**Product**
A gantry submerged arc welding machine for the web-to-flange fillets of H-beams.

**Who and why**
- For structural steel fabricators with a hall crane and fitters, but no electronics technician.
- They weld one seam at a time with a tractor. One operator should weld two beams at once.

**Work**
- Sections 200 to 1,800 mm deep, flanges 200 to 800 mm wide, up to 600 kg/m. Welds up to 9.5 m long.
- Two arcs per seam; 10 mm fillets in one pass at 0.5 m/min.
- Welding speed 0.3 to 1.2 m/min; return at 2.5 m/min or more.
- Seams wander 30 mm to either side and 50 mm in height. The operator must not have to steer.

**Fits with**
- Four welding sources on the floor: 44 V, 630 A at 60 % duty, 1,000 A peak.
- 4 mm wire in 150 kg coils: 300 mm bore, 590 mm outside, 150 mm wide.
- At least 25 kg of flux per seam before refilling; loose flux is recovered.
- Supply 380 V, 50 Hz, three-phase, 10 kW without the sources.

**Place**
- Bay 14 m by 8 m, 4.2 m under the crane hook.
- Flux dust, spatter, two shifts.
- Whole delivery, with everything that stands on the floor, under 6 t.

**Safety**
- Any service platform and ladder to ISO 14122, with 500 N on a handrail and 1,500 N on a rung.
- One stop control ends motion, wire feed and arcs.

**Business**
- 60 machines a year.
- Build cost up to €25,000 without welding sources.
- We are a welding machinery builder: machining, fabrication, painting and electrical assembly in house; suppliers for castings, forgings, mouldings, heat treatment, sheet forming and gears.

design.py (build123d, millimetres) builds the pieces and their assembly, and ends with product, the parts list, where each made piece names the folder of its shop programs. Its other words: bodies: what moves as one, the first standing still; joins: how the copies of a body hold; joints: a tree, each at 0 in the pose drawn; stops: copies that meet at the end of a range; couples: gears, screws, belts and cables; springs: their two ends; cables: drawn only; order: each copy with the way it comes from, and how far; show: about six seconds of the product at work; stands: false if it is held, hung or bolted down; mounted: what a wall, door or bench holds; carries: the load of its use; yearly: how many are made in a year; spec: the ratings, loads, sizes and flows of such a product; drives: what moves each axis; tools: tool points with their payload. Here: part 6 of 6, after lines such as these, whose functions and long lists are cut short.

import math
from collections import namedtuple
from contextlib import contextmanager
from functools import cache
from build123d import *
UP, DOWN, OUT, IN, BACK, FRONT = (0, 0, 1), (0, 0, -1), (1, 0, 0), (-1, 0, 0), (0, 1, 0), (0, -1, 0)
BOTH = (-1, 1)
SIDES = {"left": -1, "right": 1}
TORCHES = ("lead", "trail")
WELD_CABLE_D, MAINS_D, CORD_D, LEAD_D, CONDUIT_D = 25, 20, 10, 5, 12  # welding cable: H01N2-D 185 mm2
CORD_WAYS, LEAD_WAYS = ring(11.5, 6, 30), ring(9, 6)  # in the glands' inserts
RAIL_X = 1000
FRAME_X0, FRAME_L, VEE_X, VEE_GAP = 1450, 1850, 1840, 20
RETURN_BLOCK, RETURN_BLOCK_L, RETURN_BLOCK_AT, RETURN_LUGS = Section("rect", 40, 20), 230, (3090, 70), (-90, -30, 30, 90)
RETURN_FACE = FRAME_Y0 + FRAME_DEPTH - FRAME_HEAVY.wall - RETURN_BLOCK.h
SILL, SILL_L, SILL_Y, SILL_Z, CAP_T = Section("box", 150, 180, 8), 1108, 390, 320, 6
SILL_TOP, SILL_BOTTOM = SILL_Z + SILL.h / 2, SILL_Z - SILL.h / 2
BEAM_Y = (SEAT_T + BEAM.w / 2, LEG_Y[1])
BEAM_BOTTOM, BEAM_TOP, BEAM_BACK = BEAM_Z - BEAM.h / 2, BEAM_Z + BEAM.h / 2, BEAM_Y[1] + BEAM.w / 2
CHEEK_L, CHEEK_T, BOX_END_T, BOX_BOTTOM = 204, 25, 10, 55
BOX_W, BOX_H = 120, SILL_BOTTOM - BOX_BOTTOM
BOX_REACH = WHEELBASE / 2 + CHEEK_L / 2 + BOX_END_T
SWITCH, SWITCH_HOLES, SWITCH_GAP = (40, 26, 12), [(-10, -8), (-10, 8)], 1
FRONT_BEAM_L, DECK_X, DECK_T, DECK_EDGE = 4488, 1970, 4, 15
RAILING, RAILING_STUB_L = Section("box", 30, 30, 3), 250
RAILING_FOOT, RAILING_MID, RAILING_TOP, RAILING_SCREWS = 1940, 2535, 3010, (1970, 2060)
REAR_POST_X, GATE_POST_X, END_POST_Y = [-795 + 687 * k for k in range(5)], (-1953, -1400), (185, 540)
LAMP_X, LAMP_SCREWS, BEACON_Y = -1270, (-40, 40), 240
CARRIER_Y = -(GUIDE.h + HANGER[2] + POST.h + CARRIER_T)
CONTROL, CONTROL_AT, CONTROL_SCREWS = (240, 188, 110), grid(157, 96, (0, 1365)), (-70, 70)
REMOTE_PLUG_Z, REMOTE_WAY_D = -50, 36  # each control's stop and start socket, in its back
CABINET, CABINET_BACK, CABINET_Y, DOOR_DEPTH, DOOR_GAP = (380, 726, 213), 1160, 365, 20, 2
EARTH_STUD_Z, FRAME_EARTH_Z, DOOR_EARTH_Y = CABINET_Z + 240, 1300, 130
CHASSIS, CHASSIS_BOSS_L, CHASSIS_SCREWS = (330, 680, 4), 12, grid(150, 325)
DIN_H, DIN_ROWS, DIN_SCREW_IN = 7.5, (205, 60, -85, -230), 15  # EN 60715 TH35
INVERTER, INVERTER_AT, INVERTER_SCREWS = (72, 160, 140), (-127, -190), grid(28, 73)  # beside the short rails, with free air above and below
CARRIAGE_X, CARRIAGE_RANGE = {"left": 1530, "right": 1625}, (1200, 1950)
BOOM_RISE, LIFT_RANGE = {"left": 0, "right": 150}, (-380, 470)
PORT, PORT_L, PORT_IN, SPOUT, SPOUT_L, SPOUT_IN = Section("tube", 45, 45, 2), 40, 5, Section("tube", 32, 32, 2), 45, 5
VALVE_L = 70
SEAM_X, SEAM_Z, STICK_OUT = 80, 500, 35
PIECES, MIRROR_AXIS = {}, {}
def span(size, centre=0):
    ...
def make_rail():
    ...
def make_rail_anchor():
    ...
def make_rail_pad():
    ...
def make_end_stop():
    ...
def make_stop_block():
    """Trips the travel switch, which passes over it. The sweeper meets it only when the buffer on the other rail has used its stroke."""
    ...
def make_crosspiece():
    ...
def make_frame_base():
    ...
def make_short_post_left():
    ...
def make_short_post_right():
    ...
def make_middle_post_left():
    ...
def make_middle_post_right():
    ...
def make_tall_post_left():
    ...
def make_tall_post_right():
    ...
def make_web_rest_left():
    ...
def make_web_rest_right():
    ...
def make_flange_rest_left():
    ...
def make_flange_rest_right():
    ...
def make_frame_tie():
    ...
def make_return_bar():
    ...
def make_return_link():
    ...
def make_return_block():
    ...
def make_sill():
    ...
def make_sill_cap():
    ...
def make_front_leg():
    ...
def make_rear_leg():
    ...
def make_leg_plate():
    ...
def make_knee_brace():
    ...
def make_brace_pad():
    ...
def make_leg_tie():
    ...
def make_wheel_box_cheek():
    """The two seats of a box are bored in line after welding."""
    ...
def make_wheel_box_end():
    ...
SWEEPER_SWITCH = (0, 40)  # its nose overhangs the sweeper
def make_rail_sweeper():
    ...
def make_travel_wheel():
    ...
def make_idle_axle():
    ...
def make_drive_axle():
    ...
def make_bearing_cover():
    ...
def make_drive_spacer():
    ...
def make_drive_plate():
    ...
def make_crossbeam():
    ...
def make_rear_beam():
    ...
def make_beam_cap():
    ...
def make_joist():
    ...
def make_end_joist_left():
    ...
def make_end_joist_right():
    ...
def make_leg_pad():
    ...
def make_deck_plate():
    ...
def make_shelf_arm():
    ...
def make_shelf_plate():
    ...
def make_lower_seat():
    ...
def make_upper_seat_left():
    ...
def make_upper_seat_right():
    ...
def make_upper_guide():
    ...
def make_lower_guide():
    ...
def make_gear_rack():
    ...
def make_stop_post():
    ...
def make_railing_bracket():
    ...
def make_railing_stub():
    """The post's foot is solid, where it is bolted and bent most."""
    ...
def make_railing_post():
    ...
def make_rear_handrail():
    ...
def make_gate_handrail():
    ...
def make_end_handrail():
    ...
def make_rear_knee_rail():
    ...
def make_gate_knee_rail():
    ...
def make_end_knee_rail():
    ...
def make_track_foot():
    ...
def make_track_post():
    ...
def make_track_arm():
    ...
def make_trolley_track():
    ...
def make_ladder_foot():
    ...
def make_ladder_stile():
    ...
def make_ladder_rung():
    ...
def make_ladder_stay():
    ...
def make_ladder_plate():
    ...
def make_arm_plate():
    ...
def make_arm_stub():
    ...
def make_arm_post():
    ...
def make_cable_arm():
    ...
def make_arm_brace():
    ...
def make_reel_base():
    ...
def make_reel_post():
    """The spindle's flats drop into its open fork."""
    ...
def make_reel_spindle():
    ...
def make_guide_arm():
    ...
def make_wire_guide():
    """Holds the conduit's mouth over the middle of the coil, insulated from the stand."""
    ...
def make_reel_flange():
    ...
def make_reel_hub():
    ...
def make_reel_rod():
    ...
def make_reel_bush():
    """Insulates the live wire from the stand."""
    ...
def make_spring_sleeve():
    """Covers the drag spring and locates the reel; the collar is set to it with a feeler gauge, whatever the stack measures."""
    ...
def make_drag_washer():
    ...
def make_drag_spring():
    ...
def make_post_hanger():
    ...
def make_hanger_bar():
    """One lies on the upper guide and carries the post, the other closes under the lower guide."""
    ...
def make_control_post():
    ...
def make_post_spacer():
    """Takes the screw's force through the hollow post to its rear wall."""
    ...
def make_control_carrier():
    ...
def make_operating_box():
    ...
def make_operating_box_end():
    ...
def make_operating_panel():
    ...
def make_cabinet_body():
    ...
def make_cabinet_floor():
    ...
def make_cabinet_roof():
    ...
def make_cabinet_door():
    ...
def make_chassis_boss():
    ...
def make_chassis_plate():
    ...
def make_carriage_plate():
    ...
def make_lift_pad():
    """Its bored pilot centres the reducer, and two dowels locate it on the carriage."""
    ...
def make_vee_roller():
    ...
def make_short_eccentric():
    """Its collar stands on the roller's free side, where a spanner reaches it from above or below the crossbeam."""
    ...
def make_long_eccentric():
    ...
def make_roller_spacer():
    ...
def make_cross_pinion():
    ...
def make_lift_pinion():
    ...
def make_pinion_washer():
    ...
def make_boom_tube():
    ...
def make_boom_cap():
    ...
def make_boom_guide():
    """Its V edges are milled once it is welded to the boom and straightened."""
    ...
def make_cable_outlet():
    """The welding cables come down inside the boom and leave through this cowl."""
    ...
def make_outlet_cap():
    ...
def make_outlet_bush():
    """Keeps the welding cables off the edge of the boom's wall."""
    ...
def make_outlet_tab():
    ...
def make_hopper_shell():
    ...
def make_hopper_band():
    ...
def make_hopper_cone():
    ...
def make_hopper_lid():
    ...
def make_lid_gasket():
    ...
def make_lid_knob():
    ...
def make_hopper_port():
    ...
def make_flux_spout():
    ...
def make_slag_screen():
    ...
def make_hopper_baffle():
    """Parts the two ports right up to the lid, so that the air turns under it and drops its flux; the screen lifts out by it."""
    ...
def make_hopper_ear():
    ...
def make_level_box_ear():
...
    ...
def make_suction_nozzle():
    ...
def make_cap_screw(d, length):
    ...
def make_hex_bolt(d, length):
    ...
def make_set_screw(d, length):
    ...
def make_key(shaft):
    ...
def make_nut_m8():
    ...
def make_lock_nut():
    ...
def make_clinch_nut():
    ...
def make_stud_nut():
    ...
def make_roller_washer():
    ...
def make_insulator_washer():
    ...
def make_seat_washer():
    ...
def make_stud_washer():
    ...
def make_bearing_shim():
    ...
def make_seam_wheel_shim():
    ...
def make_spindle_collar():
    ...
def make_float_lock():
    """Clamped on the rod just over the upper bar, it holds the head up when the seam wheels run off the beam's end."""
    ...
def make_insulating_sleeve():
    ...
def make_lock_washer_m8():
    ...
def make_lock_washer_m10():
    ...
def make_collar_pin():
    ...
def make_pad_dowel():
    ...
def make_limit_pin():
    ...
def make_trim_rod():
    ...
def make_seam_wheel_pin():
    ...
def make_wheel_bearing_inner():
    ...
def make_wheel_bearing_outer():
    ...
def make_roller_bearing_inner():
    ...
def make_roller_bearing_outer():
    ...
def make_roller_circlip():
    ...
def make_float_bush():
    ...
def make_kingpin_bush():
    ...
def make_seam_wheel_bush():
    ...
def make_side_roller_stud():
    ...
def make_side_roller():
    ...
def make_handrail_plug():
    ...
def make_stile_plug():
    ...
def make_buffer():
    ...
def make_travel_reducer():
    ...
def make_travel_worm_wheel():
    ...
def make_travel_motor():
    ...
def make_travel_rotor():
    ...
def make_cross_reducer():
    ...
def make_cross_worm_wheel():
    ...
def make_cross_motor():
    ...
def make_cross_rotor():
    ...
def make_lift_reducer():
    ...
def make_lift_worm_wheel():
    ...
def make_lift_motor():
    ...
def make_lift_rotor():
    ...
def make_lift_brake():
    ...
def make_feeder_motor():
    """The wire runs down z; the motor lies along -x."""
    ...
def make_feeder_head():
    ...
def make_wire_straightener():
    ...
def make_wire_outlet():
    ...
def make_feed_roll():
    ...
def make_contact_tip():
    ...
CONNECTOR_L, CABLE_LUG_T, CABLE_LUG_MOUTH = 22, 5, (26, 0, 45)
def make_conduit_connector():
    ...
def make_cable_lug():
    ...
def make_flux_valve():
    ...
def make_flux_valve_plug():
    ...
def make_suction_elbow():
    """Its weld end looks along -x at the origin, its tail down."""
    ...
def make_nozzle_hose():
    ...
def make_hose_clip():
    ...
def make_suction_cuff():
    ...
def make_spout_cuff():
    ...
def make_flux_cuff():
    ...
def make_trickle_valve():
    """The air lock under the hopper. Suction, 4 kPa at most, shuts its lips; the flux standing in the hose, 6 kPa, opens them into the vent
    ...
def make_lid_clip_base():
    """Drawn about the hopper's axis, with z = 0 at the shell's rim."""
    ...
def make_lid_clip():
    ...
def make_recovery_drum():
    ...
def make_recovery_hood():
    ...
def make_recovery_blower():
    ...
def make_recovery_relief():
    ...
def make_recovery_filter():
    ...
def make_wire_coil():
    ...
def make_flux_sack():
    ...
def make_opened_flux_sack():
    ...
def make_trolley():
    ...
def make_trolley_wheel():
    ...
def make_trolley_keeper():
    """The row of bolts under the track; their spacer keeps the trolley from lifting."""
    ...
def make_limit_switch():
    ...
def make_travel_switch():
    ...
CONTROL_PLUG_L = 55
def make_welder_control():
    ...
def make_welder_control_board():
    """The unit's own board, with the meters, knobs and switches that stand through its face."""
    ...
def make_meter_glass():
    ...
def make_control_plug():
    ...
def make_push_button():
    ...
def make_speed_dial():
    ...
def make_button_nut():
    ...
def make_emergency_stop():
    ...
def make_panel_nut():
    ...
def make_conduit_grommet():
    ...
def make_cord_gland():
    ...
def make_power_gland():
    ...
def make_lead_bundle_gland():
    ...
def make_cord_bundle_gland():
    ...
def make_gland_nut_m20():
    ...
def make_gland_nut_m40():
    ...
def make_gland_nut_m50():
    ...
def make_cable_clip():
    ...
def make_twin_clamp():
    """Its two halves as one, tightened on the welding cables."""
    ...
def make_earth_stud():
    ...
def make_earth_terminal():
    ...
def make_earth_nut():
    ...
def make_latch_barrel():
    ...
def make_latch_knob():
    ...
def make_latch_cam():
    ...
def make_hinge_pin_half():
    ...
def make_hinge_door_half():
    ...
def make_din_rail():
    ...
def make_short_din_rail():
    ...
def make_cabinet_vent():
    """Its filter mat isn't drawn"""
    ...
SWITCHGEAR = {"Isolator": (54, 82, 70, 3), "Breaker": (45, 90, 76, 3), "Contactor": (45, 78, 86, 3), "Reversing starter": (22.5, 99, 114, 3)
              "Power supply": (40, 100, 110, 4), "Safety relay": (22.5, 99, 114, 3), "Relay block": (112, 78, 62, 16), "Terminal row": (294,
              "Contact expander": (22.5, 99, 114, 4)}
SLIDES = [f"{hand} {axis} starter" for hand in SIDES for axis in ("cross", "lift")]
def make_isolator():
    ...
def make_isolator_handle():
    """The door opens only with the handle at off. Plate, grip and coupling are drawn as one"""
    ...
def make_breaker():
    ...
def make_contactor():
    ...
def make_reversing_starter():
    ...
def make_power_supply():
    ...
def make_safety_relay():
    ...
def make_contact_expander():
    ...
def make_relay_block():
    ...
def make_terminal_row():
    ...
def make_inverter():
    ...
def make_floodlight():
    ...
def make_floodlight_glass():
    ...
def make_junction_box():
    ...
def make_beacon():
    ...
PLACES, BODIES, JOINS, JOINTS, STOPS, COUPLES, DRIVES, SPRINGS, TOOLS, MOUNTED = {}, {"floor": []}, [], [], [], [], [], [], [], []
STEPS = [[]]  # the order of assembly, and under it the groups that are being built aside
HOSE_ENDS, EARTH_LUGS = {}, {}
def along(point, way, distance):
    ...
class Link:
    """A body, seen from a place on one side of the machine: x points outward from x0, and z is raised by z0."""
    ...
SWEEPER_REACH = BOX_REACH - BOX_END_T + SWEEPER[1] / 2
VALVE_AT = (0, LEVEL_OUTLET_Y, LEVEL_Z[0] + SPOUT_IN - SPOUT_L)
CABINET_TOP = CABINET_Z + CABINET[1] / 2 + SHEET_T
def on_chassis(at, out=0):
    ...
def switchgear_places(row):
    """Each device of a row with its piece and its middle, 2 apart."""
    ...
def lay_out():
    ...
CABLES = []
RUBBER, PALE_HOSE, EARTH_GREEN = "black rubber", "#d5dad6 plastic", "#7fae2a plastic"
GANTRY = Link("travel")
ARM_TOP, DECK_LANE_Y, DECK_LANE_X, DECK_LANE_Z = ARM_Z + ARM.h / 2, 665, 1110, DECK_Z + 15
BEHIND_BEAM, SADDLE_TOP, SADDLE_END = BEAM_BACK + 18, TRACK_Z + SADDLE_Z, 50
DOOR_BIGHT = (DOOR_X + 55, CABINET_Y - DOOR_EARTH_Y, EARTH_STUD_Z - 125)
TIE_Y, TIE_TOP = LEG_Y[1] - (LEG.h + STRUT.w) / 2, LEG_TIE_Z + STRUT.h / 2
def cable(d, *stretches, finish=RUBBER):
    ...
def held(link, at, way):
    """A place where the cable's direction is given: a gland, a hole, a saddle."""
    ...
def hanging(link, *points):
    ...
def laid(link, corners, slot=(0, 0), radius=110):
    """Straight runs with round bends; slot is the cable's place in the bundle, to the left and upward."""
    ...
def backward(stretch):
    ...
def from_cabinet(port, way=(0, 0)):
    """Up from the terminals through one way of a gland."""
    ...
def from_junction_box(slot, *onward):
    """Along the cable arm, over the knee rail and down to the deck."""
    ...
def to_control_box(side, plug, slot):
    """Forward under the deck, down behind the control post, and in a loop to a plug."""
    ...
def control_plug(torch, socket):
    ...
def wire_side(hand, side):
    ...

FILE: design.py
def wire_gantry():
    # Mains and the sources' control cables, down the right rear knee brace.
    behind = [(1880, BEHIND_BEAM + 80, DECK_LANE_Z + 30), (1880, BEHIND_BEAM + 80, 1780), (1790, 570, 1780), (1540, 570, 1780), (1220, 570, 1595)]
    cable(MAINS_D, from_junction_box((-24, 0), *behind), backward(from_cabinet(0)))
    for k, (side, torch) in enumerate((side, torch) for side in BOTH for torch in range(len(TORCHES))):
        along_tie = laid(GANTRY, [(1040, TIE_Y - 10, TIE_TOP + 8), (side * 45 + 160, TIE_Y - 10, TIE_TOP + 8)], (10.5 * (k - 1.5), 0))
        cable(CORD_D, from_junction_box((-19 - 10.5 * torch, 23 + 5.5 * side), *behind[:-1]), along_tie,
              to_control_box(side, control_plug(torch, 1), (10.5 * torch, 0)))
        # The stop and start lead, from the cabinet to the back of the same control.
        x, z = CONTROL_AT[-1 - torch]
        x, y, z, lane, drop = side * x, 45 + 8 * torch, z + REMOTE_PLUG_Z, 230 + 6 * k, side * 8
        way = [(1110, lane, 1500), (1110, lane, TIE_TOP + 25), (drop, lane, TIE_TOP + 25), (drop, y, TIE_TOP + 25), (drop, y, z), (x, y, z),
               (x, CARRIER_Y + CONTROL_PLUG_L, z)]
        cable(LEAD_D, from_cabinet(4, LEAD_WAYS[k]), laid(GANTRY, way, radius=40))
    # The stop loop to the welding sources, beside the mains cable.
    cable(LEAD_D, from_junction_box((-38, 0), *behind), backward(from_cabinet(4, LEAD_WAYS[4])))
    inner, under = RAIL_X - BOX_W / 2 - 8, SILL_BOTTOM - 10
    for end in BOTH:  # travel limit switches
        drop, tail = (SILL_Y + end * reach for reach in (BOX_REACH + 8, SWEEPER_REACH + SWEEPER_SWITCH[1] - SWITCH[0] / 2))
        lying = BOX_BOTTOM + SWITCH[2] / 2
        way = [(CABINET_BACK + 20, CABINET_Y + 12 * end, CABINET_TOP + 20), (CABINET_BACK + 20, CABINET_Y + 12 * end, under),
               (inner, CABINET_Y + 12 * end, under), (inner, drop, under), (inner, drop, lying), (RAIL_X, drop, lying), (RAIL_X, tail, lying)]
        cable(LEAD_D, from_cabinet(2, LEAD_WAYS[end > 0]), laid(GANTRY, way, radius=20))
    # Floodlight and beacon.
    way = [(1090, 365, 1500), (1090, 365, TIE_TOP + 22), (800, TIE_Y + 20, TIE_TOP + 18), (LAMP_X + 170, TIE_Y + 20, TIE_TOP + 18)]
    cable(LEAD_D, from_cabinet(2, LEAD_WAYS[2]), laid(GANTRY, way, radius=60), held(GANTRY, (LAMP_X + 70, BEAM_Y[1], BEAM_BOTTOM - 50), (0, 0.5, -0.87)))
    post = (DECK_X + RAILING.w + 20, END_POST_Y[0] - 25)
    way = [(1130, 340, 1500), (1130, post[1] + 20, BEAM_BOTTOM - 30), (post[0], post[1] + 20, BEAM_BOTTOM - 30), (post[0], post[1] + 20, RAILING_TOP - 30)]
    cable(LEAD_D, from_cabinet(2, LEAD_WAYS[4]), laid(GANTRY, way, radius=30), held(GANTRY, (DECK_X + RAILING.w / 2, BEACON_Y - 38, RAILING_TOP + 40), BACK))
    floor = Link("floor")
    for k, dx in enumerate(RETURN_LUGS):  # a return lead for each source; they are drawn as far as the racks' edge
        x, y, lying = RETURN_BLOCK_AT[0] + dx, -330 + 30 * k, WELD_CABLE_D / 2
        lug = held(floor, (x, RETURN_FACE - CABLE_LUG_MOUTH[2], RETURN_BLOCK_AT[1] + CABLE_LUG_MOUTH[0]), FRONT)
        cable(WELD_CABLE_D, lug, laid(floor, [(x, -100, lying), (x, y, lying), (FRAME_X0 + FRAME_L + 60, y, lying)]), finish="#6f716f rubber")


DRIVERS = ["inverter", *SLIDES, *[f"{hand} blower contactor" for hand in SIDES]]
# The cabinet's circuit: from the lower terminals of a device to the upper ones of those that it feeds.
CIRCUIT = {"terminals": ["isolator", "safety relay", "relays"],
           "isolator": ["main contactor", "control breaker"],
           "control breaker": ["supply"],
           "supply": ["safety relay"],
           "safety relay": ["main contactor", "relays", "weld stop", "terminals"],
           "weld stop": ["terminals"],
           "main contactor": ["travel breaker", "slide breaker", *[f"{hand} blower breaker" for hand in SIDES]],
           "travel breaker": ["inverter"],
           "slide breaker": SLIDES,
           **{f"{hand} blower breaker": [f"{hand} blower contactor"] for hand in SIDES},
           "relays": DRIVERS,
           **{driver: ["terminals"] for driver in DRIVERS}}


def wire_cabinet():
    # Each device: its row, its place along the row, and the heights of its lower and upper terminals.
    devices = {"inverter": (len(DIN_ROWS) - 1, INVERTER_AT[0], span(INVERTER[1] - 30, INVERTER_AT[1]))}
    for row in range(len(DIN_ROWS)):
        devices |= {name: (row, x, span(SWITCHGEAR[piece][1], z)) for name, (piece, (x, z)) in switchgear_places(row).items()}
    lanes = [min(z[0] for at, _, z in devices.values() if at == row) - 20 for row in range(len(DIN_ROWS))]
    free_terminals = list(range(-132, 133, 24))

    def terminal(name, upper):
        row, x, heights = devices[name]
        if name == "terminals":
            x, upper = free_terminals.pop(-upper), False
        return [(x, heights[upper]), (x, lanes[row - upper * (2 if name == "inverter" else 1)])]

    for k, (source, load) in enumerate((source, load) for source, loads in CIRCUIT.items() for load in loads):
        start, end = terminal(source, False), terminal(load, True)[::-1]
        duct = math.copysign(CHASSIS[0] / 2 + 10, 1 if lanes[2] in (start[1][1], end[0][1]) else start[0][0] + end[0][0])
        round_the_side = [(duct, start[1][1]), (duct, end[0][1])] if start[1][1] != end[0][1] else []
        cable(LEAD_D, laid(GANTRY, [on_chassis(at, DIN_H + 4 + 5.5 * (k % 5)) for at in (*start, *round_the_side, *end)], radius=15))
    to_cabinet, to_door = (on_chassis((x, DIN_ROWS[0]), DIN_H + SWITCHGEAR["Terminal row"][2]) for x in (140, 133))
    cable(LEAD_D, held(GANTRY, to_cabinet, (-0.7, 0, 0.7)), held(*EARTH_LUGS["cabinet"]), finish=EARTH_GREEN)
    # The door's earth wire hangs in a bight beside the hinges, which gives the door its whole swing.
    cable(LEAD_D, held(GANTRY, to_door, IN), held(GANTRY, DOOR_BIGHT, IN), held(*EARTH_LUGS["door"]), finish=EARTH_GREEN)
    cable(LEAD_D, from_cabinet(2, LEAD_WAYS[3]), hanging(GANTRY, (1125, 200, FRAME_EARTH_Z)), held(*EARTH_LUGS["frame"]), finish=EARTH_GREEN)


def run_cables():
    """The ties that hold the cables to frame, saddles and booms aren't drawn"""
    for hand, side in SIDES.items():
        wire_side(hand, side)
    wire_gantry()
    wire_cabinet()


def both(joint, value):
    return {f"{hand} {joint}": value(hand) for hand in SIDES}


def flux_flow(hand):
    boom, valve = Link(f"{hand} boom", SIDES[hand], CARRIAGE_X[hand], BOOM_RISE[hand]), f"{hand} flux valve"
    return {"of": "flux", "bar": 0, "in": boom.point(along(VALVE_AT, UP, SPOUT_L - 8)), "out": boom.point(along(VALVE_AT, DOWN, VALVE_L - 3)),
            "open": {valve: 0}, "shut": {valve: 90}, "bore": 18}


SHOW_SEAM_Z, SHOW_WELD = 240, 1800  # the seam of a light beam in the racks, and the length of one pass
FEEDS = [f"{hand} {torch}" for hand in SIDES for torch in TORCHES]

if __name__ == "__main__":
    lay_out()
    run_cables()
    assembly = Compound(children=[
        *[place * make_rail_anchor() for place in PLACES["Rail anchor"]],  # Rail anchor
        *[place * make_rail() for place in PLACES["Rail"]],  # Rail
        *[place * make_end_stop() for place in PLACES["End stop"]],  # End stop
        *[place * make_buffer() for place in PLACES["Buffer"]],  # Buffer
        *[place * make_rail_pad() for place in PLACES["Rail pad"]],  # Rail pad
        *[place * make_stop_block() for place in PLACES["Stop block"]],  # Stop block
        *[place * make_crosspiece() for place in PLACES["Crosspiece"]],  # Crosspiece
        PLACES["Return bar"][0] * make_return_bar(),  # Return bar-1

        *[place * make_frame_base() for place in PLACES["Frame base"]],  # Frame base
        *[place * make_short_post_left() for place in PLACES["Short post left"]],  # Short post left
        *[place * make_middle_post_left() for place in PLACES["Middle post left"]],  # Middle post left
        *[place * make_tall_post_left() for place in PLACES["Tall post left"]],  # Tall post left
        *[place * make_web_rest_left() for place in PLACES["Web rest left"]],  # Web rest left
        *[place * make_flange_rest_left() for place in PLACES["Flange rest left"]],  # Flange rest left
        *[place * make_frame_tie() for place in PLACES["Frame tie"]],  # Frame tie
        *[place * make_return_link() for place in PLACES["Return link"]],  # Return link
        *[place * make_short_post_right() for place in PLACES["Short post right"]],  # Short post right
        *[place * make_middle_post_right() for place in PLACES["Middle post right"]],  # Middle post right
        *[place * make_tall_post_right() for place in PLACES["Tall post right"]],  # Tall post right
        *[place * make_web_rest_right() for place in PLACES["Web rest right"]],  # Web rest right
        *[place * make_flange_rest_right() for place in PLACES["Flange rest right"]],  # Flange rest right
        PLACES["Return block"][0] * make_return_block(),  # Return block-1
        *[place * make_cable_lug() for place in PLACES["Cable lug"]],  # Cable lug
        *[place * make_hex_bolt(10, 16) for place in PLACES["Hex bolt M10x16"]],  # Hex bolt M10x16
        *[place * make_sill() for place in PLACES["Sill"]],  # Sill
        *[place * make_sill_cap() for place in PLACES["Sill cap"]],  # Sill cap
        *[place * make_front_leg() for place in PLACES["Front leg"]],  # Front leg
        *[place * make_rear_leg() for place in PLACES["Rear leg"]],  # Rear leg
        *[place * make_leg_plate() for place in PLACES["Leg plate"]],  # Leg plate
        *[place * make_knee_brace() for place in PLACES["Knee brace"]],  # Knee brace
        *[place * make_brace_pad() for place in PLACES["Brace pad"]],  # Brace pad
        *[place * make_wheel_box_cheek() for place in PLACES["Wheel box cheek"]],  # Wheel box cheek
        *[place * make_wheel_box_end() for place in PLACES["Wheel box end"]],  # Wheel box end
        *[place * make_travel_wheel() for place in PLACES["Travel wheel"]],  # Travel wheel
        *[place * make_idle_axle() for place in PLACES["Idle axle"]],  # Idle axle
        *[place * make_key(55) for place in PLACES["Key 16x56"]],  # Key 16x56
        *[place * make_wheel_bearing_inner() for place in PLACES["Wheel bearing inner"]],  # Wheel bearing inner
        *[place * make_wheel_bearing_outer() for place in PLACES["Wheel bearing outer"]],  # Wheel bearing outer
        *[place * make_bearing_shim() for place in PLACES["Bearing shim"]],  # Bearing shim
        *[place * make_bearing_cover() for place in PLACES["Bearing cover"]],  # Bearing cover
        *[place * make_hex_bolt(10, 25) for place in PLACES["Hex bolt M10x25"]],  # Hex bolt M10x25
        *[place * make_drive_axle() for place in PLACES["Drive axle"]],  # Drive axle
        *[place * make_drive_spacer() for place in PLACES["Drive spacer"]],  # Drive spacer
        *[place * make_drive_plate() for place in PLACES["Drive plate"]],  # Drive plate
        *[place * make_cap_screw(10, 60) for place in PLACES["Cap screw M10x60"]],  # Cap screw M10x60
        *[place * make_key(35) for place in PLACES["Key 10x50"]],  # Key 10x50
        *[place * make_travel_reducer() for place in PLACES["Travel reducer"]],  # Travel reducer
        *[place * make_travel_motor() for place in PLACES["Travel motor"]],  # Travel motor
        *[place * make_travel_rotor() for place in PLACES["Travel rotor"]],  # Travel rotor
        *[place * make_travel_worm_wheel() for place in PLACES["Travel worm wheel"]],  # Travel worm wheel
        *[place * make_cap_screw(10, 130) for place in PLACES["Cap screw M10x130"]],  # Cap screw M10x130
        *[place * make_rail_sweeper() for place in PLACES["Rail sweeper"]],  # Rail sweeper
        *[place * make_earth_stud() for place in PLACES["Earth stud"]],  # Earth stud
        *[place * make_earth_terminal() for place in PLACES["Earth terminal"]],  # Earth terminal
        *[place * make_earth_nut() for place in PLACES["Earth nut"]],  # Earth nut
        *[place * make_travel_switch() for place in PLACES["Travel switch"]],  # Travel switch
        *[place * make_cap_screw(4, 20) for place in PLACES["Cap screw M4x20"]],  # Cap screw M4x20
        *[place * make_side_roller_stud() for place in PLACES["Side roller stud"]],  # Side roller stud
        *[place * make_side_roller() for place in PLACES["Side roller"]],  # Side roller
        *[place * make_stud_washer() for place in PLACES["Stud washer"]],  # Stud washer
        *[place * make_stud_nut() for place in PLACES["Stud nut"]],  # Stud nut
        PLACES["Crossbeam"][0] * make_crossbeam(),  # Crossbeam-1
        PLACES["Rear beam"][0] * make_rear_beam(),  # Rear beam-1
        *[place * make_joist() for place in PLACES["Joist"]],  # Joist
        PLACES["End joist left"][0] * make_end_joist_left(),  # End joist left-1
        *[place * make_beam_cap() for place in PLACES["Beam cap"]],  # Beam cap
        *[place * make_leg_pad() for place in PLACES["Leg pad"]],  # Leg pad
        *[place * make_deck_plate() for place in PLACES["Deck plate"]],  # Deck plate
        *[place * make_lower_seat() for place in PLACES["Lower seat"]],  # Lower seat
        PLACES["Upper seat left"][0] * make_upper_seat_left(),  # Upper seat left-1
        PLACES["End joist right"][0] * make_end_joist_right(),  # End joist right-1
        PLACES["Upper seat right"][0] * make_upper_seat_right(),  # Upper seat right-1
        *[place * make_railing_bracket() for place in PLACES["Railing bracket"]],  # Railing bracket
        *[place * make_shelf_arm() for place in PLACES["Shelf arm"]],  # Shelf arm
        PLACES["Shelf plate"][0] * make_shelf_plate(),  # Shelf plate-1
        *[place * make_hex_bolt(16, 45) for place in PLACES["Hex bolt M16x45"]],  # Hex bolt M16x45
        PLACES["Leg tie"][0] * make_leg_tie(),  # Leg tie-1
        *[place * make_cap_screw(8, 16) for place in PLACES["Cap screw M8x16"]],  # Cap screw M8x16
        *[place * make_lower_guide() for place in PLACES["Lower guide"]],  # Lower guide
        *[place * make_upper_guide() for place in PLACES["Upper guide"]],  # Upper guide
        *[place * make_cap_screw(10, 35) for place in PLACES["Cap screw M10x35"]],  # Cap screw M10x35
        *[place * make_gear_rack() for place in PLACES["Gear rack"]],  # Gear rack
        *[place * make_cap_screw(6, 35) for place in PLACES["Cap screw M6x35"]],  # Cap screw M6x35
        *[place * make_carriage_plate() for place in PLACES["Carriage plate"]],  # Carriage plate
        *[place * make_pad_dowel() for place in PLACES["Pad dowel"]],  # Pad dowel
        *[place * make_cable_clip() for place in PLACES["Cable clip"]],  # Cable clip
        *[place * make_cap_screw(6, 12) for place in PLACES["Cap screw M6x12"]],  # Cap screw M6x12
        *[place * make_limit_switch() for place in PLACES["Limit switch"]],  # Limit switch
        *[place * make_roller_spacer() for place in PLACES["Roller spacer"]],  # Roller spacer
        *[place * make_vee_roller() for place in PLACES["Vee roller"]],  # Vee roller
        *[place * make_roller_bearing_inner() for place in PLACES["Roller bearing inner"]],  # Roller bearing inner
        *[place * make_roller_bearing_outer() for place in PLACES["Roller bearing outer"]],  # Roller bearing outer
        *[place * make_roller_circlip() for place in PLACES["Roller circlip"]],  # Roller circlip
        *[place * make_short_eccentric() for place in PLACES["Short eccentric"]],  # Short eccentric
        *[place * make_cap_screw(12, 60) for place in PLACES["Cap screw M12x60"]],  # Cap screw M12x60
        *[place * make_long_eccentric() for place in PLACES["Long eccentric"]],  # Long eccentric
        *[place * make_roller_washer() for place in PLACES["Roller washer"]],  # Roller washer
        *[place * make_cap_screw(12, 70) for place in PLACES["Cap screw M12x70"]],  # Cap screw M12x70
        *[place * make_stop_post() for place in PLACES["Stop post"]],  # Stop post
        *[place * make_cap_screw(10, 50) for place in PLACES["Cap screw M10x50"]],  # Cap screw M10x50
        *[place * make_cross_pinion() for place in PLACES["Cross pinion"]],  # Cross pinion
        *[place * make_key(18) for place in PLACES["Key 6x32"]],  # Key 6x32
        *[place * make_cross_reducer() for place in PLACES["Cross reducer"]],  # Cross reducer
        *[place * make_cross_motor() for place in PLACES["Cross motor"]],  # Cross motor
        *[place * make_cross_rotor() for place in PLACES["Cross rotor"]],  # Cross rotor
        *[place * make_cross_worm_wheel() for place in PLACES["Cross worm wheel"]],  # Cross worm wheel
        *[place * make_pinion_washer() for place in PLACES["Pinion washer"]],  # Pinion washer
        *[place * make_lock_washer_m8() for place in PLACES["Lock washer m8"]],  # Lock washer m8
        *[place * make_cap_screw(8, 20) for place in PLACES["Cap screw M8x20"]],  # Cap screw M8x20
        *[place * make_cap_screw(6, 80) for place in PLACES["Cap screw M6x80"]],  # Cap screw M6x80
        *[place * make_boom_tube() for place in PLACES["Boom tube"]],  # Boom tube
        *[place * make_boom_guide() for place in PLACES["Boom guide"]],  # Boom guide
        *[place * make_boom_cap() for place in PLACES["Boom cap"]],  # Boom cap
        *[place * make_gland_nut_m40() for place in PLACES["Gland nut m40"]],  # Gland nut m40
        *[place * make_power_gland() for place in PLACES["Power gland"]],  # Power gland
        *[place * make_lift_pad() for place in PLACES["Lift pad"]],  # Lift pad
        *[place * make_lift_pinion() for place in PLACES["Lift pinion"]],  # Lift pinion
        *[place * make_key(25) for place in PLACES["Key 8x50"]],  # Key 8x50
        *[place * make_lift_reducer() for place in PLACES["Lift reducer"]],  # Lift reducer
        *[place * make_lift_motor() for place in PLACES["Lift motor"]],  # Lift motor
        *[place * make_lift_brake() for place in PLACES["Lift brake"]],  # Lift brake
        *[place * make_lift_rotor() for place in PLACES["Lift rotor"]],  # Lift rotor
        *[place * make_lift_worm_wheel() for place in PLACES["Lift worm wheel"]],  # Lift worm wheel
        *[place * make_cap_screw(8, 130) for place in PLACES["Cap screw M8x130"]],  # Cap screw M8x130
        *[place * make_outlet_bush() for place in PLACES["Outlet bush"]],  # Outlet bush
        *[place * make_cable_outlet() for place in PLACES["Cable outlet"]],  # Cable outlet
        *[place * make_outlet_tab() for place in PLACES["Outlet tab"]],  # Outlet tab
        *[place * make_outlet_cap() for place in PLACES["Outlet cap"]],  # Outlet cap
        *[place * make_cap_screw(8, 12) for place in PLACES["Cap screw M8x12"]],  # Cap screw M8x12
        *[place * make_twin_clamp() for place in PLACES["Twin clamp"]],  # Twin clamp
        *[place * make_cap_screw(8, 45) for place in PLACES["Cap screw M8x45"]],  # Cap screw M8x45
        *[place * make_head_insulator() for place in PLACES["Head insulator"]],  # Head insulator
        *[place * make_float_block() for place in PLACES["Float block"]],  # Float block
        *[place * make_float_bush() for place in PLACES["Float bush"]],  # Float bush
        *[place * make_side_rod() for place in PLACES["Side rod"]],  # Side rod
        *[place * make_float_cheek() for place in PLACES["Float cheek"]],  # Float cheek
        *[place * make_cap_screw(8, 30) for place in PLACES["Cap screw M8x30"]],  # Cap screw M8x30
        *[place * make_insulating_sleeve() for place in PLACES["Insulating sleeve"]],  # Insulating sleeve
        PLACES["Conduit eye left"][0] * make_conduit_eye_left(),  # Conduit eye left-1
        *[place * make_conduit_grommet() for place in PLACES["Conduit grommet"]],  # Conduit grommet
        *[place * make_float_yoke() for place in PLACES["Float yoke"]],  # Float yoke
        *[place * make_swivel_boss() for place in PLACES["Swivel boss"]],  # Swivel boss
        *[place * make_kingpin_bush() for place in PLACES["Kingpin bush"]],  # Kingpin bush
        *[place * make_upright_rod() for place in PLACES["Upright rod"]],  # Upright rod
        *[place * make_cap_screw(10, 30) for place in PLACES["Cap screw M10x30"]],  # Cap screw M10x30
        *[place * make_float_spring() for place in PLACES["Float spring"]],  # Float spring
        *[place * make_seat_washer() for place in PLACES["Seat washer"]],  # Seat washer
        *[place * make_float_bar() for place in PLACES["Float bar"]],  # Float bar
        *[place * make_float_collar() for place in PLACES["Float collar"]],  # Float collar
        *[place * make_collar_pin() for place in PLACES["Collar pin"]],  # Collar pin
        *[place * make_float_lock() for place in PLACES["Float lock"]],  # Float lock
        *[place * make_spatter_guard() for place in PLACES["Spatter guard"]],  # Spatter guard
        *[place * make_face_plate() for place in PLACES["Face plate"]],  # Face plate
        *[place * make_cap_screw(6, 16) for place in PLACES["Cap screw M6x16"]],  # Cap screw M6x16
        *[place * make_cap_screw(8, 60) for place in PLACES["Cap screw M8x60"]],  # Cap screw M8x60
        *[place * make_head_top() for place in PLACES["Head top"]],  # Head top
        *[place * make_kingpin() for place in PLACES["Kingpin"]],  # Kingpin
        *[place * make_head_spine() for place in PLACES["Head spine"]],  # Head spine
        *[place * make_head_front() for place in PLACES["Head front"]],  # Head front
        *[place * make_wheel_fork() for place in PLACES["Wheel fork"]],  # Wheel fork
        *[place * make_suction_bracket() for place in PLACES["Suction bracket"]],  # Suction bracket
        *[place * make_suction_pipe() for place in PLACES["Suction pipe"]],  # Suction pipe
        *[place * make_suction_elbow() for place in PLACES["Suction elbow"]],  # Suction elbow
        *[place * make_front_strip() for place in PLACES["Front strip"]],  # Front strip
        *[place * make_limit_pin() for place in PLACES["Limit pin"]],  # Limit pin
        *[place * make_seam_wheel() for place in PLACES["Seam wheel"]],  # Seam wheel
        *[place * make_seam_wheel_bush() for place in PLACES["Seam wheel bush"]],  # Seam wheel bush
        *[place * make_seam_wheel_shim() for place in PLACES["Seam wheel shim"]],  # Seam wheel shim
        *[place * make_seam_wheel_pin() for place in PLACES["Seam wheel pin"]],  # Seam wheel pin
        *[place * make_lock_nut() for place in PLACES["Lock nut"]],  # Lock nut
        *[place * make_trim_base() for place in PLACES["Trim base"]],  # Trim base
        *[place * make_trim_saddle() for place in PLACES["Trim saddle"]],  # Trim saddle
        *[place * make_trim_rod() for place in PLACES["Trim rod"]],  # Trim rod
        *[place * make_hex_bolt(10, 150) for place in PLACES["Hex bolt M10x150"]],  # Hex bolt M10x150
        *[place * make_trim_knob() for place in PLACES["Trim knob"]],  # Trim knob
        *[place * make_set_screw(5, 8) for place in PLACES["Set screw M5x8"]],  # Set screw M5x8
        *[place * make_torch_foot() for place in PLACES["Torch foot"]],  # Torch foot
        *[place * make_torch_arm() for place in PLACES["Torch arm"]],  # Torch arm
        *[place * make_cap_screw(6, 20) for place in PLACES["Cap screw M6x20"]],  # Cap screw M6x20
        *[place * make_contact_tube() for place in PLACES["Contact tube"]],  # Contact tube
        *[place * make_torch_flag() for place in PLACES["Torch flag"]],  # Torch flag
        *[place * make_conduit_connector() for place in PLACES["Conduit connector"]],  # Conduit connector
        *[place * make_contact_tip() for place in PLACES["Contact tip"]],  # Contact tip
        *[place * make_torch_clamp() for place in PLACES["Torch clamp"]],  # Torch clamp
        *[place * make_cap_screw(6, 50) for place in PLACES["Cap screw M6x50"]],  # Cap screw M6x50
        *[place * make_flux_tube() for place in PLACES["Flux tube"]],  # Flux tube
        *[place * make_nozzle_hose() for place in PLACES["Nozzle hose"]],  # Nozzle hose
        *[place * make_hose_clip() for place in PLACES["Hose clip"]],  # Hose clip
        *[place * make_suction_nozzle() for place in PLACES["Suction nozzle"]],  # Suction nozzle
        *[place * make_kingpin_washer() for place in PLACES["Kingpin washer"]],  # Kingpin washer
        *[place * make_lock_washer_m10() for place in PLACES["Lock washer m10"]],  # Lock washer m10
        *[place * make_feeder_plate() for place in PLACES["Feeder plate"]],  # Feeder plate
        *[place * make_feeder_shelf() for place in PLACES["Feeder shelf"]],  # Feeder shelf
        *[place * make_hex_bolt(8, 20) for place in PLACES["Hex bolt M8x20"]],  # Hex bolt M8x20
        *[place * make_feeder_insulator() for place in PLACES["Feeder insulator"]],  # Feeder insulator
        *[place * make_feeder_motor() for place in PLACES["Feeder motor"]],  # Feeder motor
        *[place * make_feeder_head() for place in PLACES["Feeder head"]],  # Feeder head
        *[place * make_wire_straightener() for place in PLACES["Wire straightener"]],  # Wire straightener
        *[place * make_wire_outlet() for place in PLACES["Wire outlet"]],  # Wire outlet
        *[place * make_feed_roll() for place in PLACES["Feed roll"]],  # Feed roll
        *[place * make_insulator_washer() for place in PLACES["Insulator washer"]],  # Insulator washer
        *[place * make_cap_screw(8, 40) for place in PLACES["Cap screw M8x40"]],  # Cap screw M8x40
        *[place * make_cap_screw(6, 25) for place in PLACES["Cap screw M6x25"]],  # Cap screw M6x25
        *[place * make_level_box_front() for place in PLACES["Level box front"]],  # Level box front
        *[place * make_clinch_nut() for place in PLACES["Clinch nut"]],  # Clinch nut
        *[place * make_flux_spout() for place in PLACES["Flux spout"]],  # Flux spout
        *[place * make_level_box_side() for place in PLACES["Level box side"]],  # Level box side
        *[place * make_level_box_back() for place in PLACES["Level box back"]],  # Level box back
        *[place * make_level_box_ear() for place in PLACES["Level box ear"]],  # Level box ear
        *[place * make_trickle_valve() for place in PLACES["Trickle valve"]],  # Trickle valve
        *[place * make_sight_gasket() for place in PLACES["Sight gasket"]],  # Sight gasket
        *[place * make_sight_pane() for place in PLACES["Sight pane"]],  # Sight pane
        *[place * make_sight_frame() for place in PLACES["Sight frame"]],  # Sight frame
        *[place * make_cap_screw(4, 12) for place in PLACES["Cap screw M4x12"]],  # Cap screw M4x12
        *[place * make_flux_valve() for place in PLACES["Flux valve"]],  # Flux valve
        *[place * make_flux_valve_plug() for place in PLACES["Flux valve plug"]],  # Flux valve plug
        *[place * make_hopper_shell() for place in PLACES["Hopper shell"]],  # Hopper shell
        *[place * make_hopper_band() for place in PLACES["Hopper band"]],  # Hopper band
        *[place * make_hopper_cone() for place in PLACES["Hopper cone"]],  # Hopper cone
        *[place * make_hopper_port() for place in PLACES["Hopper port"]],  # Hopper port
        *[place * make_hopper_ear() for place in PLACES["Hopper ear"]],  # Hopper ear
        *[place * make_lid_clip_base() for place in PLACES["Lid clip base"]],  # Lid clip base
        *[place * make_slag_screen() for place in PLACES["Slag screen"]],  # Slag screen
        *[place * make_hopper_baffle() for place in PLACES["Hopper baffle"]],  # Hopper baffle
        *[place * make_hopper_lid() for place in PLACES["Hopper lid"]],  # Hopper lid
        *[place * make_lid_gasket() for place in PLACES["Lid gasket"]],  # Lid gasket
        *[place * make_lid_knob() for place in PLACES["Lid knob"]],  # Lid knob
        *[place * make_lid_clip() for place in PLACES["Lid clip"]],  # Lid clip
        PLACES["Conduit eye right"][0] * make_conduit_eye_right(),  # Conduit eye right-1
        *[place * make_reel_base() for place in PLACES["Reel base"]],  # Reel base
        *[place * make_reel_post() for place in PLACES["Reel post"]],  # Reel post
        *[place * make_guide_arm() for place in PLACES["Guide arm"]],  # Guide arm
        *[place * make_wire_guide() for place in PLACES["Wire guide"]],  # Wire guide
        *[place * make_hex_bolt(10, 30) for place in PLACES["Hex bolt M10x30"]],  # Hex bolt M10x30
        *[place * make_railing_stub() for place in PLACES["Railing stub"]],  # Railing stub
        *[place * make_railing_post() for place in PLACES["Railing post"]],  # Railing post
        *[place * make_end_knee_rail() for place in PLACES["End knee rail"]],  # End knee rail
        *[place * make_end_handrail() for place in PLACES["End handrail"]],  # End handrail
        *[place * make_handrail_plug() for place in PLACES["Handrail plug"]],  # Handrail plug
        *[place * make_rear_knee_rail() for place in PLACES["Rear knee rail"]],  # Rear knee rail
        PLACES["Rear handrail"][0] * make_rear_handrail(),  # Rear handrail-1
        PLACES["Gate knee rail"][0] * make_gate_knee_rail(),  # Gate knee rail-1
        PLACES["Gate handrail"][0] * make_gate_handrail(),  # Gate handrail-1
        PLACES["Beacon"][0] * make_beacon(),  # Beacon-1
        PLACES["Nut m8"][0] * make_nut_m8(),  # Nut m8-1
        *[place * make_track_foot() for place in PLACES["Track foot"]],  # Track foot
        *[place * make_track_post() for place in PLACES["Track post"]],  # Track post
        *[place * make_track_arm() for place in PLACES["Track arm"]],  # Track arm
        *[place * make_cap_screw(8, 25) for place in PLACES["Cap screw M8x25"]],  # Cap screw M8x25
        PLACES["Trolley track"][0] * make_trolley_track(),  # Trolley track-1
        *[place * make_trolley() for place in PLACES["Trolley"]],  # Trolley
        *[place * make_trolley_keeper() for place in PLACES["Trolley keeper"]],  # Trolley keeper
        *[place * make_trolley_wheel() for place in PLACES["Trolley wheel"]],  # Trolley wheel
        PLACES["Ladder foot"][0] * make_ladder_foot(),  # Ladder foot-1
        *[place * make_ladder_stile() for place in PLACES["Ladder stile"]],  # Ladder stile
        *[place * make_ladder_rung() for place in PLACES["Ladder rung"]],  # Ladder rung
        *[place * make_ladder_stay() for place in PLACES["Ladder stay"]],  # Ladder stay
        PLACES["Ladder plate"][0] * make_ladder_plate(),  # Ladder plate-1
        *[place * make_stile_plug() for place in PLACES["Stile plug"]],  # Stile plug
        PLACES["Arm plate"][0] * make_arm_plate(),  # Arm plate-1
        PLACES["Arm stub"][0] * make_arm_stub(),  # Arm stub-1
        PLACES["Arm post"][0] * make_arm_post(),  # Arm post-1
        PLACES["Cable arm"][0] * make_cable_arm(),  # Cable arm-1
        PLACES["Arm brace"][0] * make_arm_brace(),  # Arm brace-1
        PLACES["Junction box"][0] * make_junction_box(),  # Junction box-1
        PLACES["Post hanger"][0] * make_post_hanger(),  # Post hanger-1
        PLACES["Control post"][0] * make_control_post(),  # Control post-1
        PLACES["Control carrier"][0] * make_control_carrier(),  # Control carrier-1
        *[place * make_cap_screw(10, 55) for place in PLACES["Cap screw M10x55"]],  # Cap screw M10x55
        *[place * make_hanger_bar() for place in PLACES["Hanger bar"]],  # Hanger bar
        PLACES["Post spacer"][0] * make_post_spacer(),  # Post spacer-1
        PLACES["Cap screw M10x90"][0] * make_cap_screw(10, 90),  # Cap screw M10x90-1
        *[place * make_welder_control() for place in PLACES["Welder control"]],  # Welder control
        *[place * make_welder_control_board() for place in PLACES["Welder control board"]],  # Welder control board
        *[place * make_meter_glass() for place in PLACES["Meter glass"]],  # Meter glass
        *[place * make_control_plug() for place in PLACES["Control plug"]],  # Control plug
        PLACES["Operating box"][0] * make_operating_box(),  # Operating box-1
        *[place * make_operating_box_end() for place in PLACES["Operating box end"]],  # Operating box end
        *[place * make_cord_gland() for place in PLACES["Cord gland"]],  # Cord gland
        *[place * make_gland_nut_m20() for place in PLACES["Gland nut m20"]],  # Gland nut m20
        *[place * make_cap_screw(6, 8) for place in PLACES["Cap screw M6x8"]],  # Cap screw M6x8
        PLACES["Operating panel"][0] * make_operating_panel(),  # Operating panel-1
        *[place * make_push_button() for place in PLACES["Push button"]],  # Push button
        *[place * make_button_nut() for place in PLACES["Button nut"]],  # Button nut
        PLACES["Speed dial"][0] * make_speed_dial(),  # Speed dial-1
        PLACES["Emergency stop"][0] * make_emergency_stop(),  # Emergency stop-1
        *[place * make_panel_nut() for place in PLACES["Panel nut"]],  # Panel nut
        *[place * make_cap_screw(4, 8) for place in PLACES["Cap screw M4x8"]],  # Cap screw M4x8
        PLACES["Cabinet body"][0] * make_cabinet_body(),  # Cabinet body-1
        *[place * make_chassis_boss() for place in PLACES["Chassis boss"]],  # Chassis boss
        PLACES["Cabinet floor"][0] * make_cabinet_floor(),  # Cabinet floor-1
        PLACES["Cabinet roof"][0] * make_cabinet_roof(),  # Cabinet roof-1
        *[place * make_cord_bundle_gland() for place in PLACES["Cord bundle gland"]],  # Cord bundle gland
        *[place * make_gland_nut_m50() for place in PLACES["Gland nut m50"]],  # Gland nut m50
        *[place * make_lead_bundle_gland() for place in PLACES["Lead bundle gland"]],  # Lead bundle gland
        *[place * make_cabinet_vent() for place in PLACES["Cabinet vent"]],  # Cabinet vent
        PLACES["Chassis plate"][0] * make_chassis_plate(),  # Chassis plate-1
        *[place * make_din_rail() for place in PLACES["Din rail"]],  # Din rail
        *[place * make_cap_screw(4, 6) for place in PLACES["Cap screw M4x6"]],  # Cap screw M4x6
        PLACES["Terminal row"][0] * make_terminal_row(),  # Terminal row-1
        *[place * make_breaker() for place in PLACES["Breaker"]],  # Breaker
        *[place * make_contactor() for place in PLACES["Contactor"]],  # Contactor
        PLACES["Isolator"][0] * make_isolator(),  # Isolator-1
        PLACES["Power supply"][0] * make_power_supply(),  # Power supply-1
        PLACES["Safety relay"][0] * make_safety_relay(),  # Safety relay-1
        PLACES["Contact expander"][0] * make_contact_expander(),  # Contact expander-1
        *[place * make_short_din_rail() for place in PLACES["Short din rail"]],  # Short din rail
        PLACES["Relay block"][0] * make_relay_block(),  # Relay block-1
        *[place * make_reversing_starter() for place in PLACES["Reversing starter"]],  # Reversing starter
        PLACES["Inverter"][0] * make_inverter(),  # Inverter-1
        PLACES["Cabinet door"][0] * make_cabinet_door(),  # Cabinet door-1
        PLACES["Latch barrel"][0] * make_latch_barrel(),  # Latch barrel-1
        PLACES["Latch knob"][0] * make_latch_knob(),  # Latch knob-1
        PLACES["Latch cam"][0] * make_latch_cam(),  # Latch cam-1
        *[place * make_hinge_pin_half() for place in PLACES["Hinge pin half"]],  # Hinge pin half
        *[place * make_hinge_door_half() for place in PLACES["Hinge door half"]],  # Hinge door half
        PLACES["Isolator handle"][0] * make_isolator_handle(),  # Isolator handle-1
        *[place * make_recovery_drum() for place in PLACES["Recovery drum"]],  # Recovery drum
        *[place * make_recovery_relief() for place in PLACES["Recovery relief"]],  # Recovery relief
        *[place * make_recovery_filter() for place in PLACES["Recovery filter"]],  # Recovery filter
        *[place * make_recovery_hood() for place in PLACES["Recovery hood"]],  # Recovery hood
        *[place * make_recovery_blower() for place in PLACES["Recovery blower"]],  # Recovery blower
        PLACES["Floodlight"][0] * make_floodlight(),  # Floodlight-1
        PLACES["Floodlight glass"][0] * make_floodlight_glass(),  # Floodlight glass-1
        *[place * make_flux_sack() for place in PLACES["Flux sack"]],  # Flux sack
        PLACES["Opened flux sack"][0] * make_opened_flux_sack(),  # Opened flux sack-1
        *[place * make_reel_hub() for place in PLACES["Reel hub"]],  # Reel hub
        *[place * make_reel_flange() for place in PLACES["Reel flange"]],  # Reel flange
        *[place * make_reel_rod() for place in PLACES["Reel rod"]],  # Reel rod
        *[place * make_wire_coil() for place in PLACES["Wire coil"]],  # Wire coil
        *[place * make_reel_bush() for place in PLACES["Reel bush"]],  # Reel bush
        *[place * make_reel_spindle() for place in PLACES["Reel spindle"]],  # Reel spindle
        *[place * make_drag_washer() for place in PLACES["Drag washer"]],  # Drag washer
        *[place * make_drag_spring() for place in PLACES["Drag spring"]],  # Drag spring
        *[place * make_spring_sleeve() for place in PLACES["Spring sleeve"]],  # Spring sleeve
        *[place * make_spindle_collar() for place in PLACES["Spindle collar"]],  # Spindle collar
        *[place * make_set_screw(8, 12) for place in PLACES["Set screw M8x12"]],  # Set screw M8x12
        *[place * make_suction_cuff() for place in PLACES["Suction cuff"]],  # Suction cuff
        *[place * make_flux_cuff() for place in PLACES["Flux cuff"]],  # Flux cuff
        *[place * make_spout_cuff() for place in PLACES["Spout cuff"]],  # Spout cuff
    ])

product = {
    "name": "Double-cantilever gantry submerged arc welder for H-beams",
    "yearly": 60,
    "pieces": PIECES,
    "bodies": BODIES,
    "joins": JOINS,
    "joints": JOINTS,
    "stops": STOPS,
    "couples": COUPLES,
    "drives": DRIVES,
    "tools": TOOLS,
    "springs": SPRINGS,
    # Supply rails; all arrive at the junction box on the cable arm, and the welding sources beside the track are left out.
    #   380 V 3~, 19 A: shop mains fused at 32 A; 4 x 6 mm2 to the terminals, isolator (40 A, handle on the door), main contactor (25 A) and breakers.
    #   24 V DC, 5 A: the cabinet's power supply behind its own breaker, for coils, brakes, switches, buttons, floodlight and beacon (3.6 A).
    #   Welding, 4 x 44 V, 630 A at 60 % duty and 1000 A peak: one 185 mm2 cable to each torch; back by the racks and four return leads.
    #   110 V DC 2 A, 4 x: from each source by its control cable to its welder control.
    #   Earth: from the mains cable's earth terminal to a stud each on cabinet, door and frame, and by its own core to each motor.
    # Loads and inputs, each with its driver and its cable.
    #   2 travel motors, 1.6 A each: the inverter, 4.1 A; 4 x 1.5 mm2 screened, the left one along the leg tie.
    #   2 cross motors, 0.5 A: a reversing starter each, 2.4 A; 4 x 1.5 mm2 over the trolley.
    #   2 lift motors, 0.9 A: a reversing starter each; their brakes, 24 V 0.8 A: the relay block; 7 x 1 mm2 over the trolley.
    #   4 feeder motors, 1.4 A: the drive in each welder control; 4 x 1.5 mm2 with the arc voltage lead, over the trolley.
    #   2 blowers, 6.3 A: a breaker and a contactor each; 4 x 1.5 mm2 under the shelf.
    #   12 limit switches, NC: the relay block, in series with the starter or inverter input of their direction; one 12 x 0.5 mm2 cable
    #     and four leads to each carriage, a lead to each end of the right sill, and one over the trolley to each head, whose float switch
    #     stops the boom's lowering.
    #   Push buttons and speed dial: the relay block and the inverter's analogue input; 25 x 0.25 mm2 into the operating box's left side.
    #     Its single cores to the buttons aren't drawn
    #   Emergency stop, 2 NC: the safety relay; 4 x 1.5 mm2 into the operating box's right side. It drops the main contactor and the relay
    #     block, so that motors stop and brakes close. Its expander opens the enable input of each welder control, which stops feeder and arc:
    #     4 x 0.34 mm2 to the plug in each control's back. Two more contacts, 4 x 0.34 mm2 to the junction box, drop the sources' supply
    #     contactors, which takes the 44 V and the 110 V off torches, feeders and reels.
    #   Arc start: the relay block, by the second pair of each control's lead; it opens when the travel stops or reaches a limit.
    #   Floodlight, 0.8 A, and beacon, 0.1 A: the relay block; 2 x 0.5 mm2 each.
    "cables": CABLES,
    "order": STEPS[0],

    "show": [
        {"move": both("carriage", lambda hand: VEE_X - SEAM_X - CARRIAGE_X[hand]), "seconds": 0.8},
        {"move": both("boom", lambda hand: SHOW_SEAM_Z - SEAM_Z - BOOM_RISE[hand]), "seconds": 0.9},
        {"move": {"travel": SHOW_WELD, **{f"{name} feed": 1440 for name in FEEDS}, **{f"{name} reel": 95 * SIDES[name.split()[0]] for name in FEEDS}},
         "seconds": 2.4, "steady": True},
        {"move": both("boom", lambda hand: 250 - BOOM_RISE[hand]), "seconds": 0.9},
        {"move": {"travel": 0, **both("carriage", lambda hand: 1350 - CARRIAGE_X[hand])}, "seconds": 1.3},
    ],
    "carries": [{"on": ["Ladder rung-3"], "newtons": 1500}, {"on": ["Rear handrail-1"], "newtons": 500, "way": list(BACK)}],  # ISO 14122
    "stands": False,
    "mounted": MOUNTED,  # the rails' anchors are grouted in; racks, crosspieces and return bar only stand on the floor
    "spec": {"grams": 5100000, "volts": 380, "watts": 10000, "flows": [flux_flow(hand) for hand in SIDES]},
}
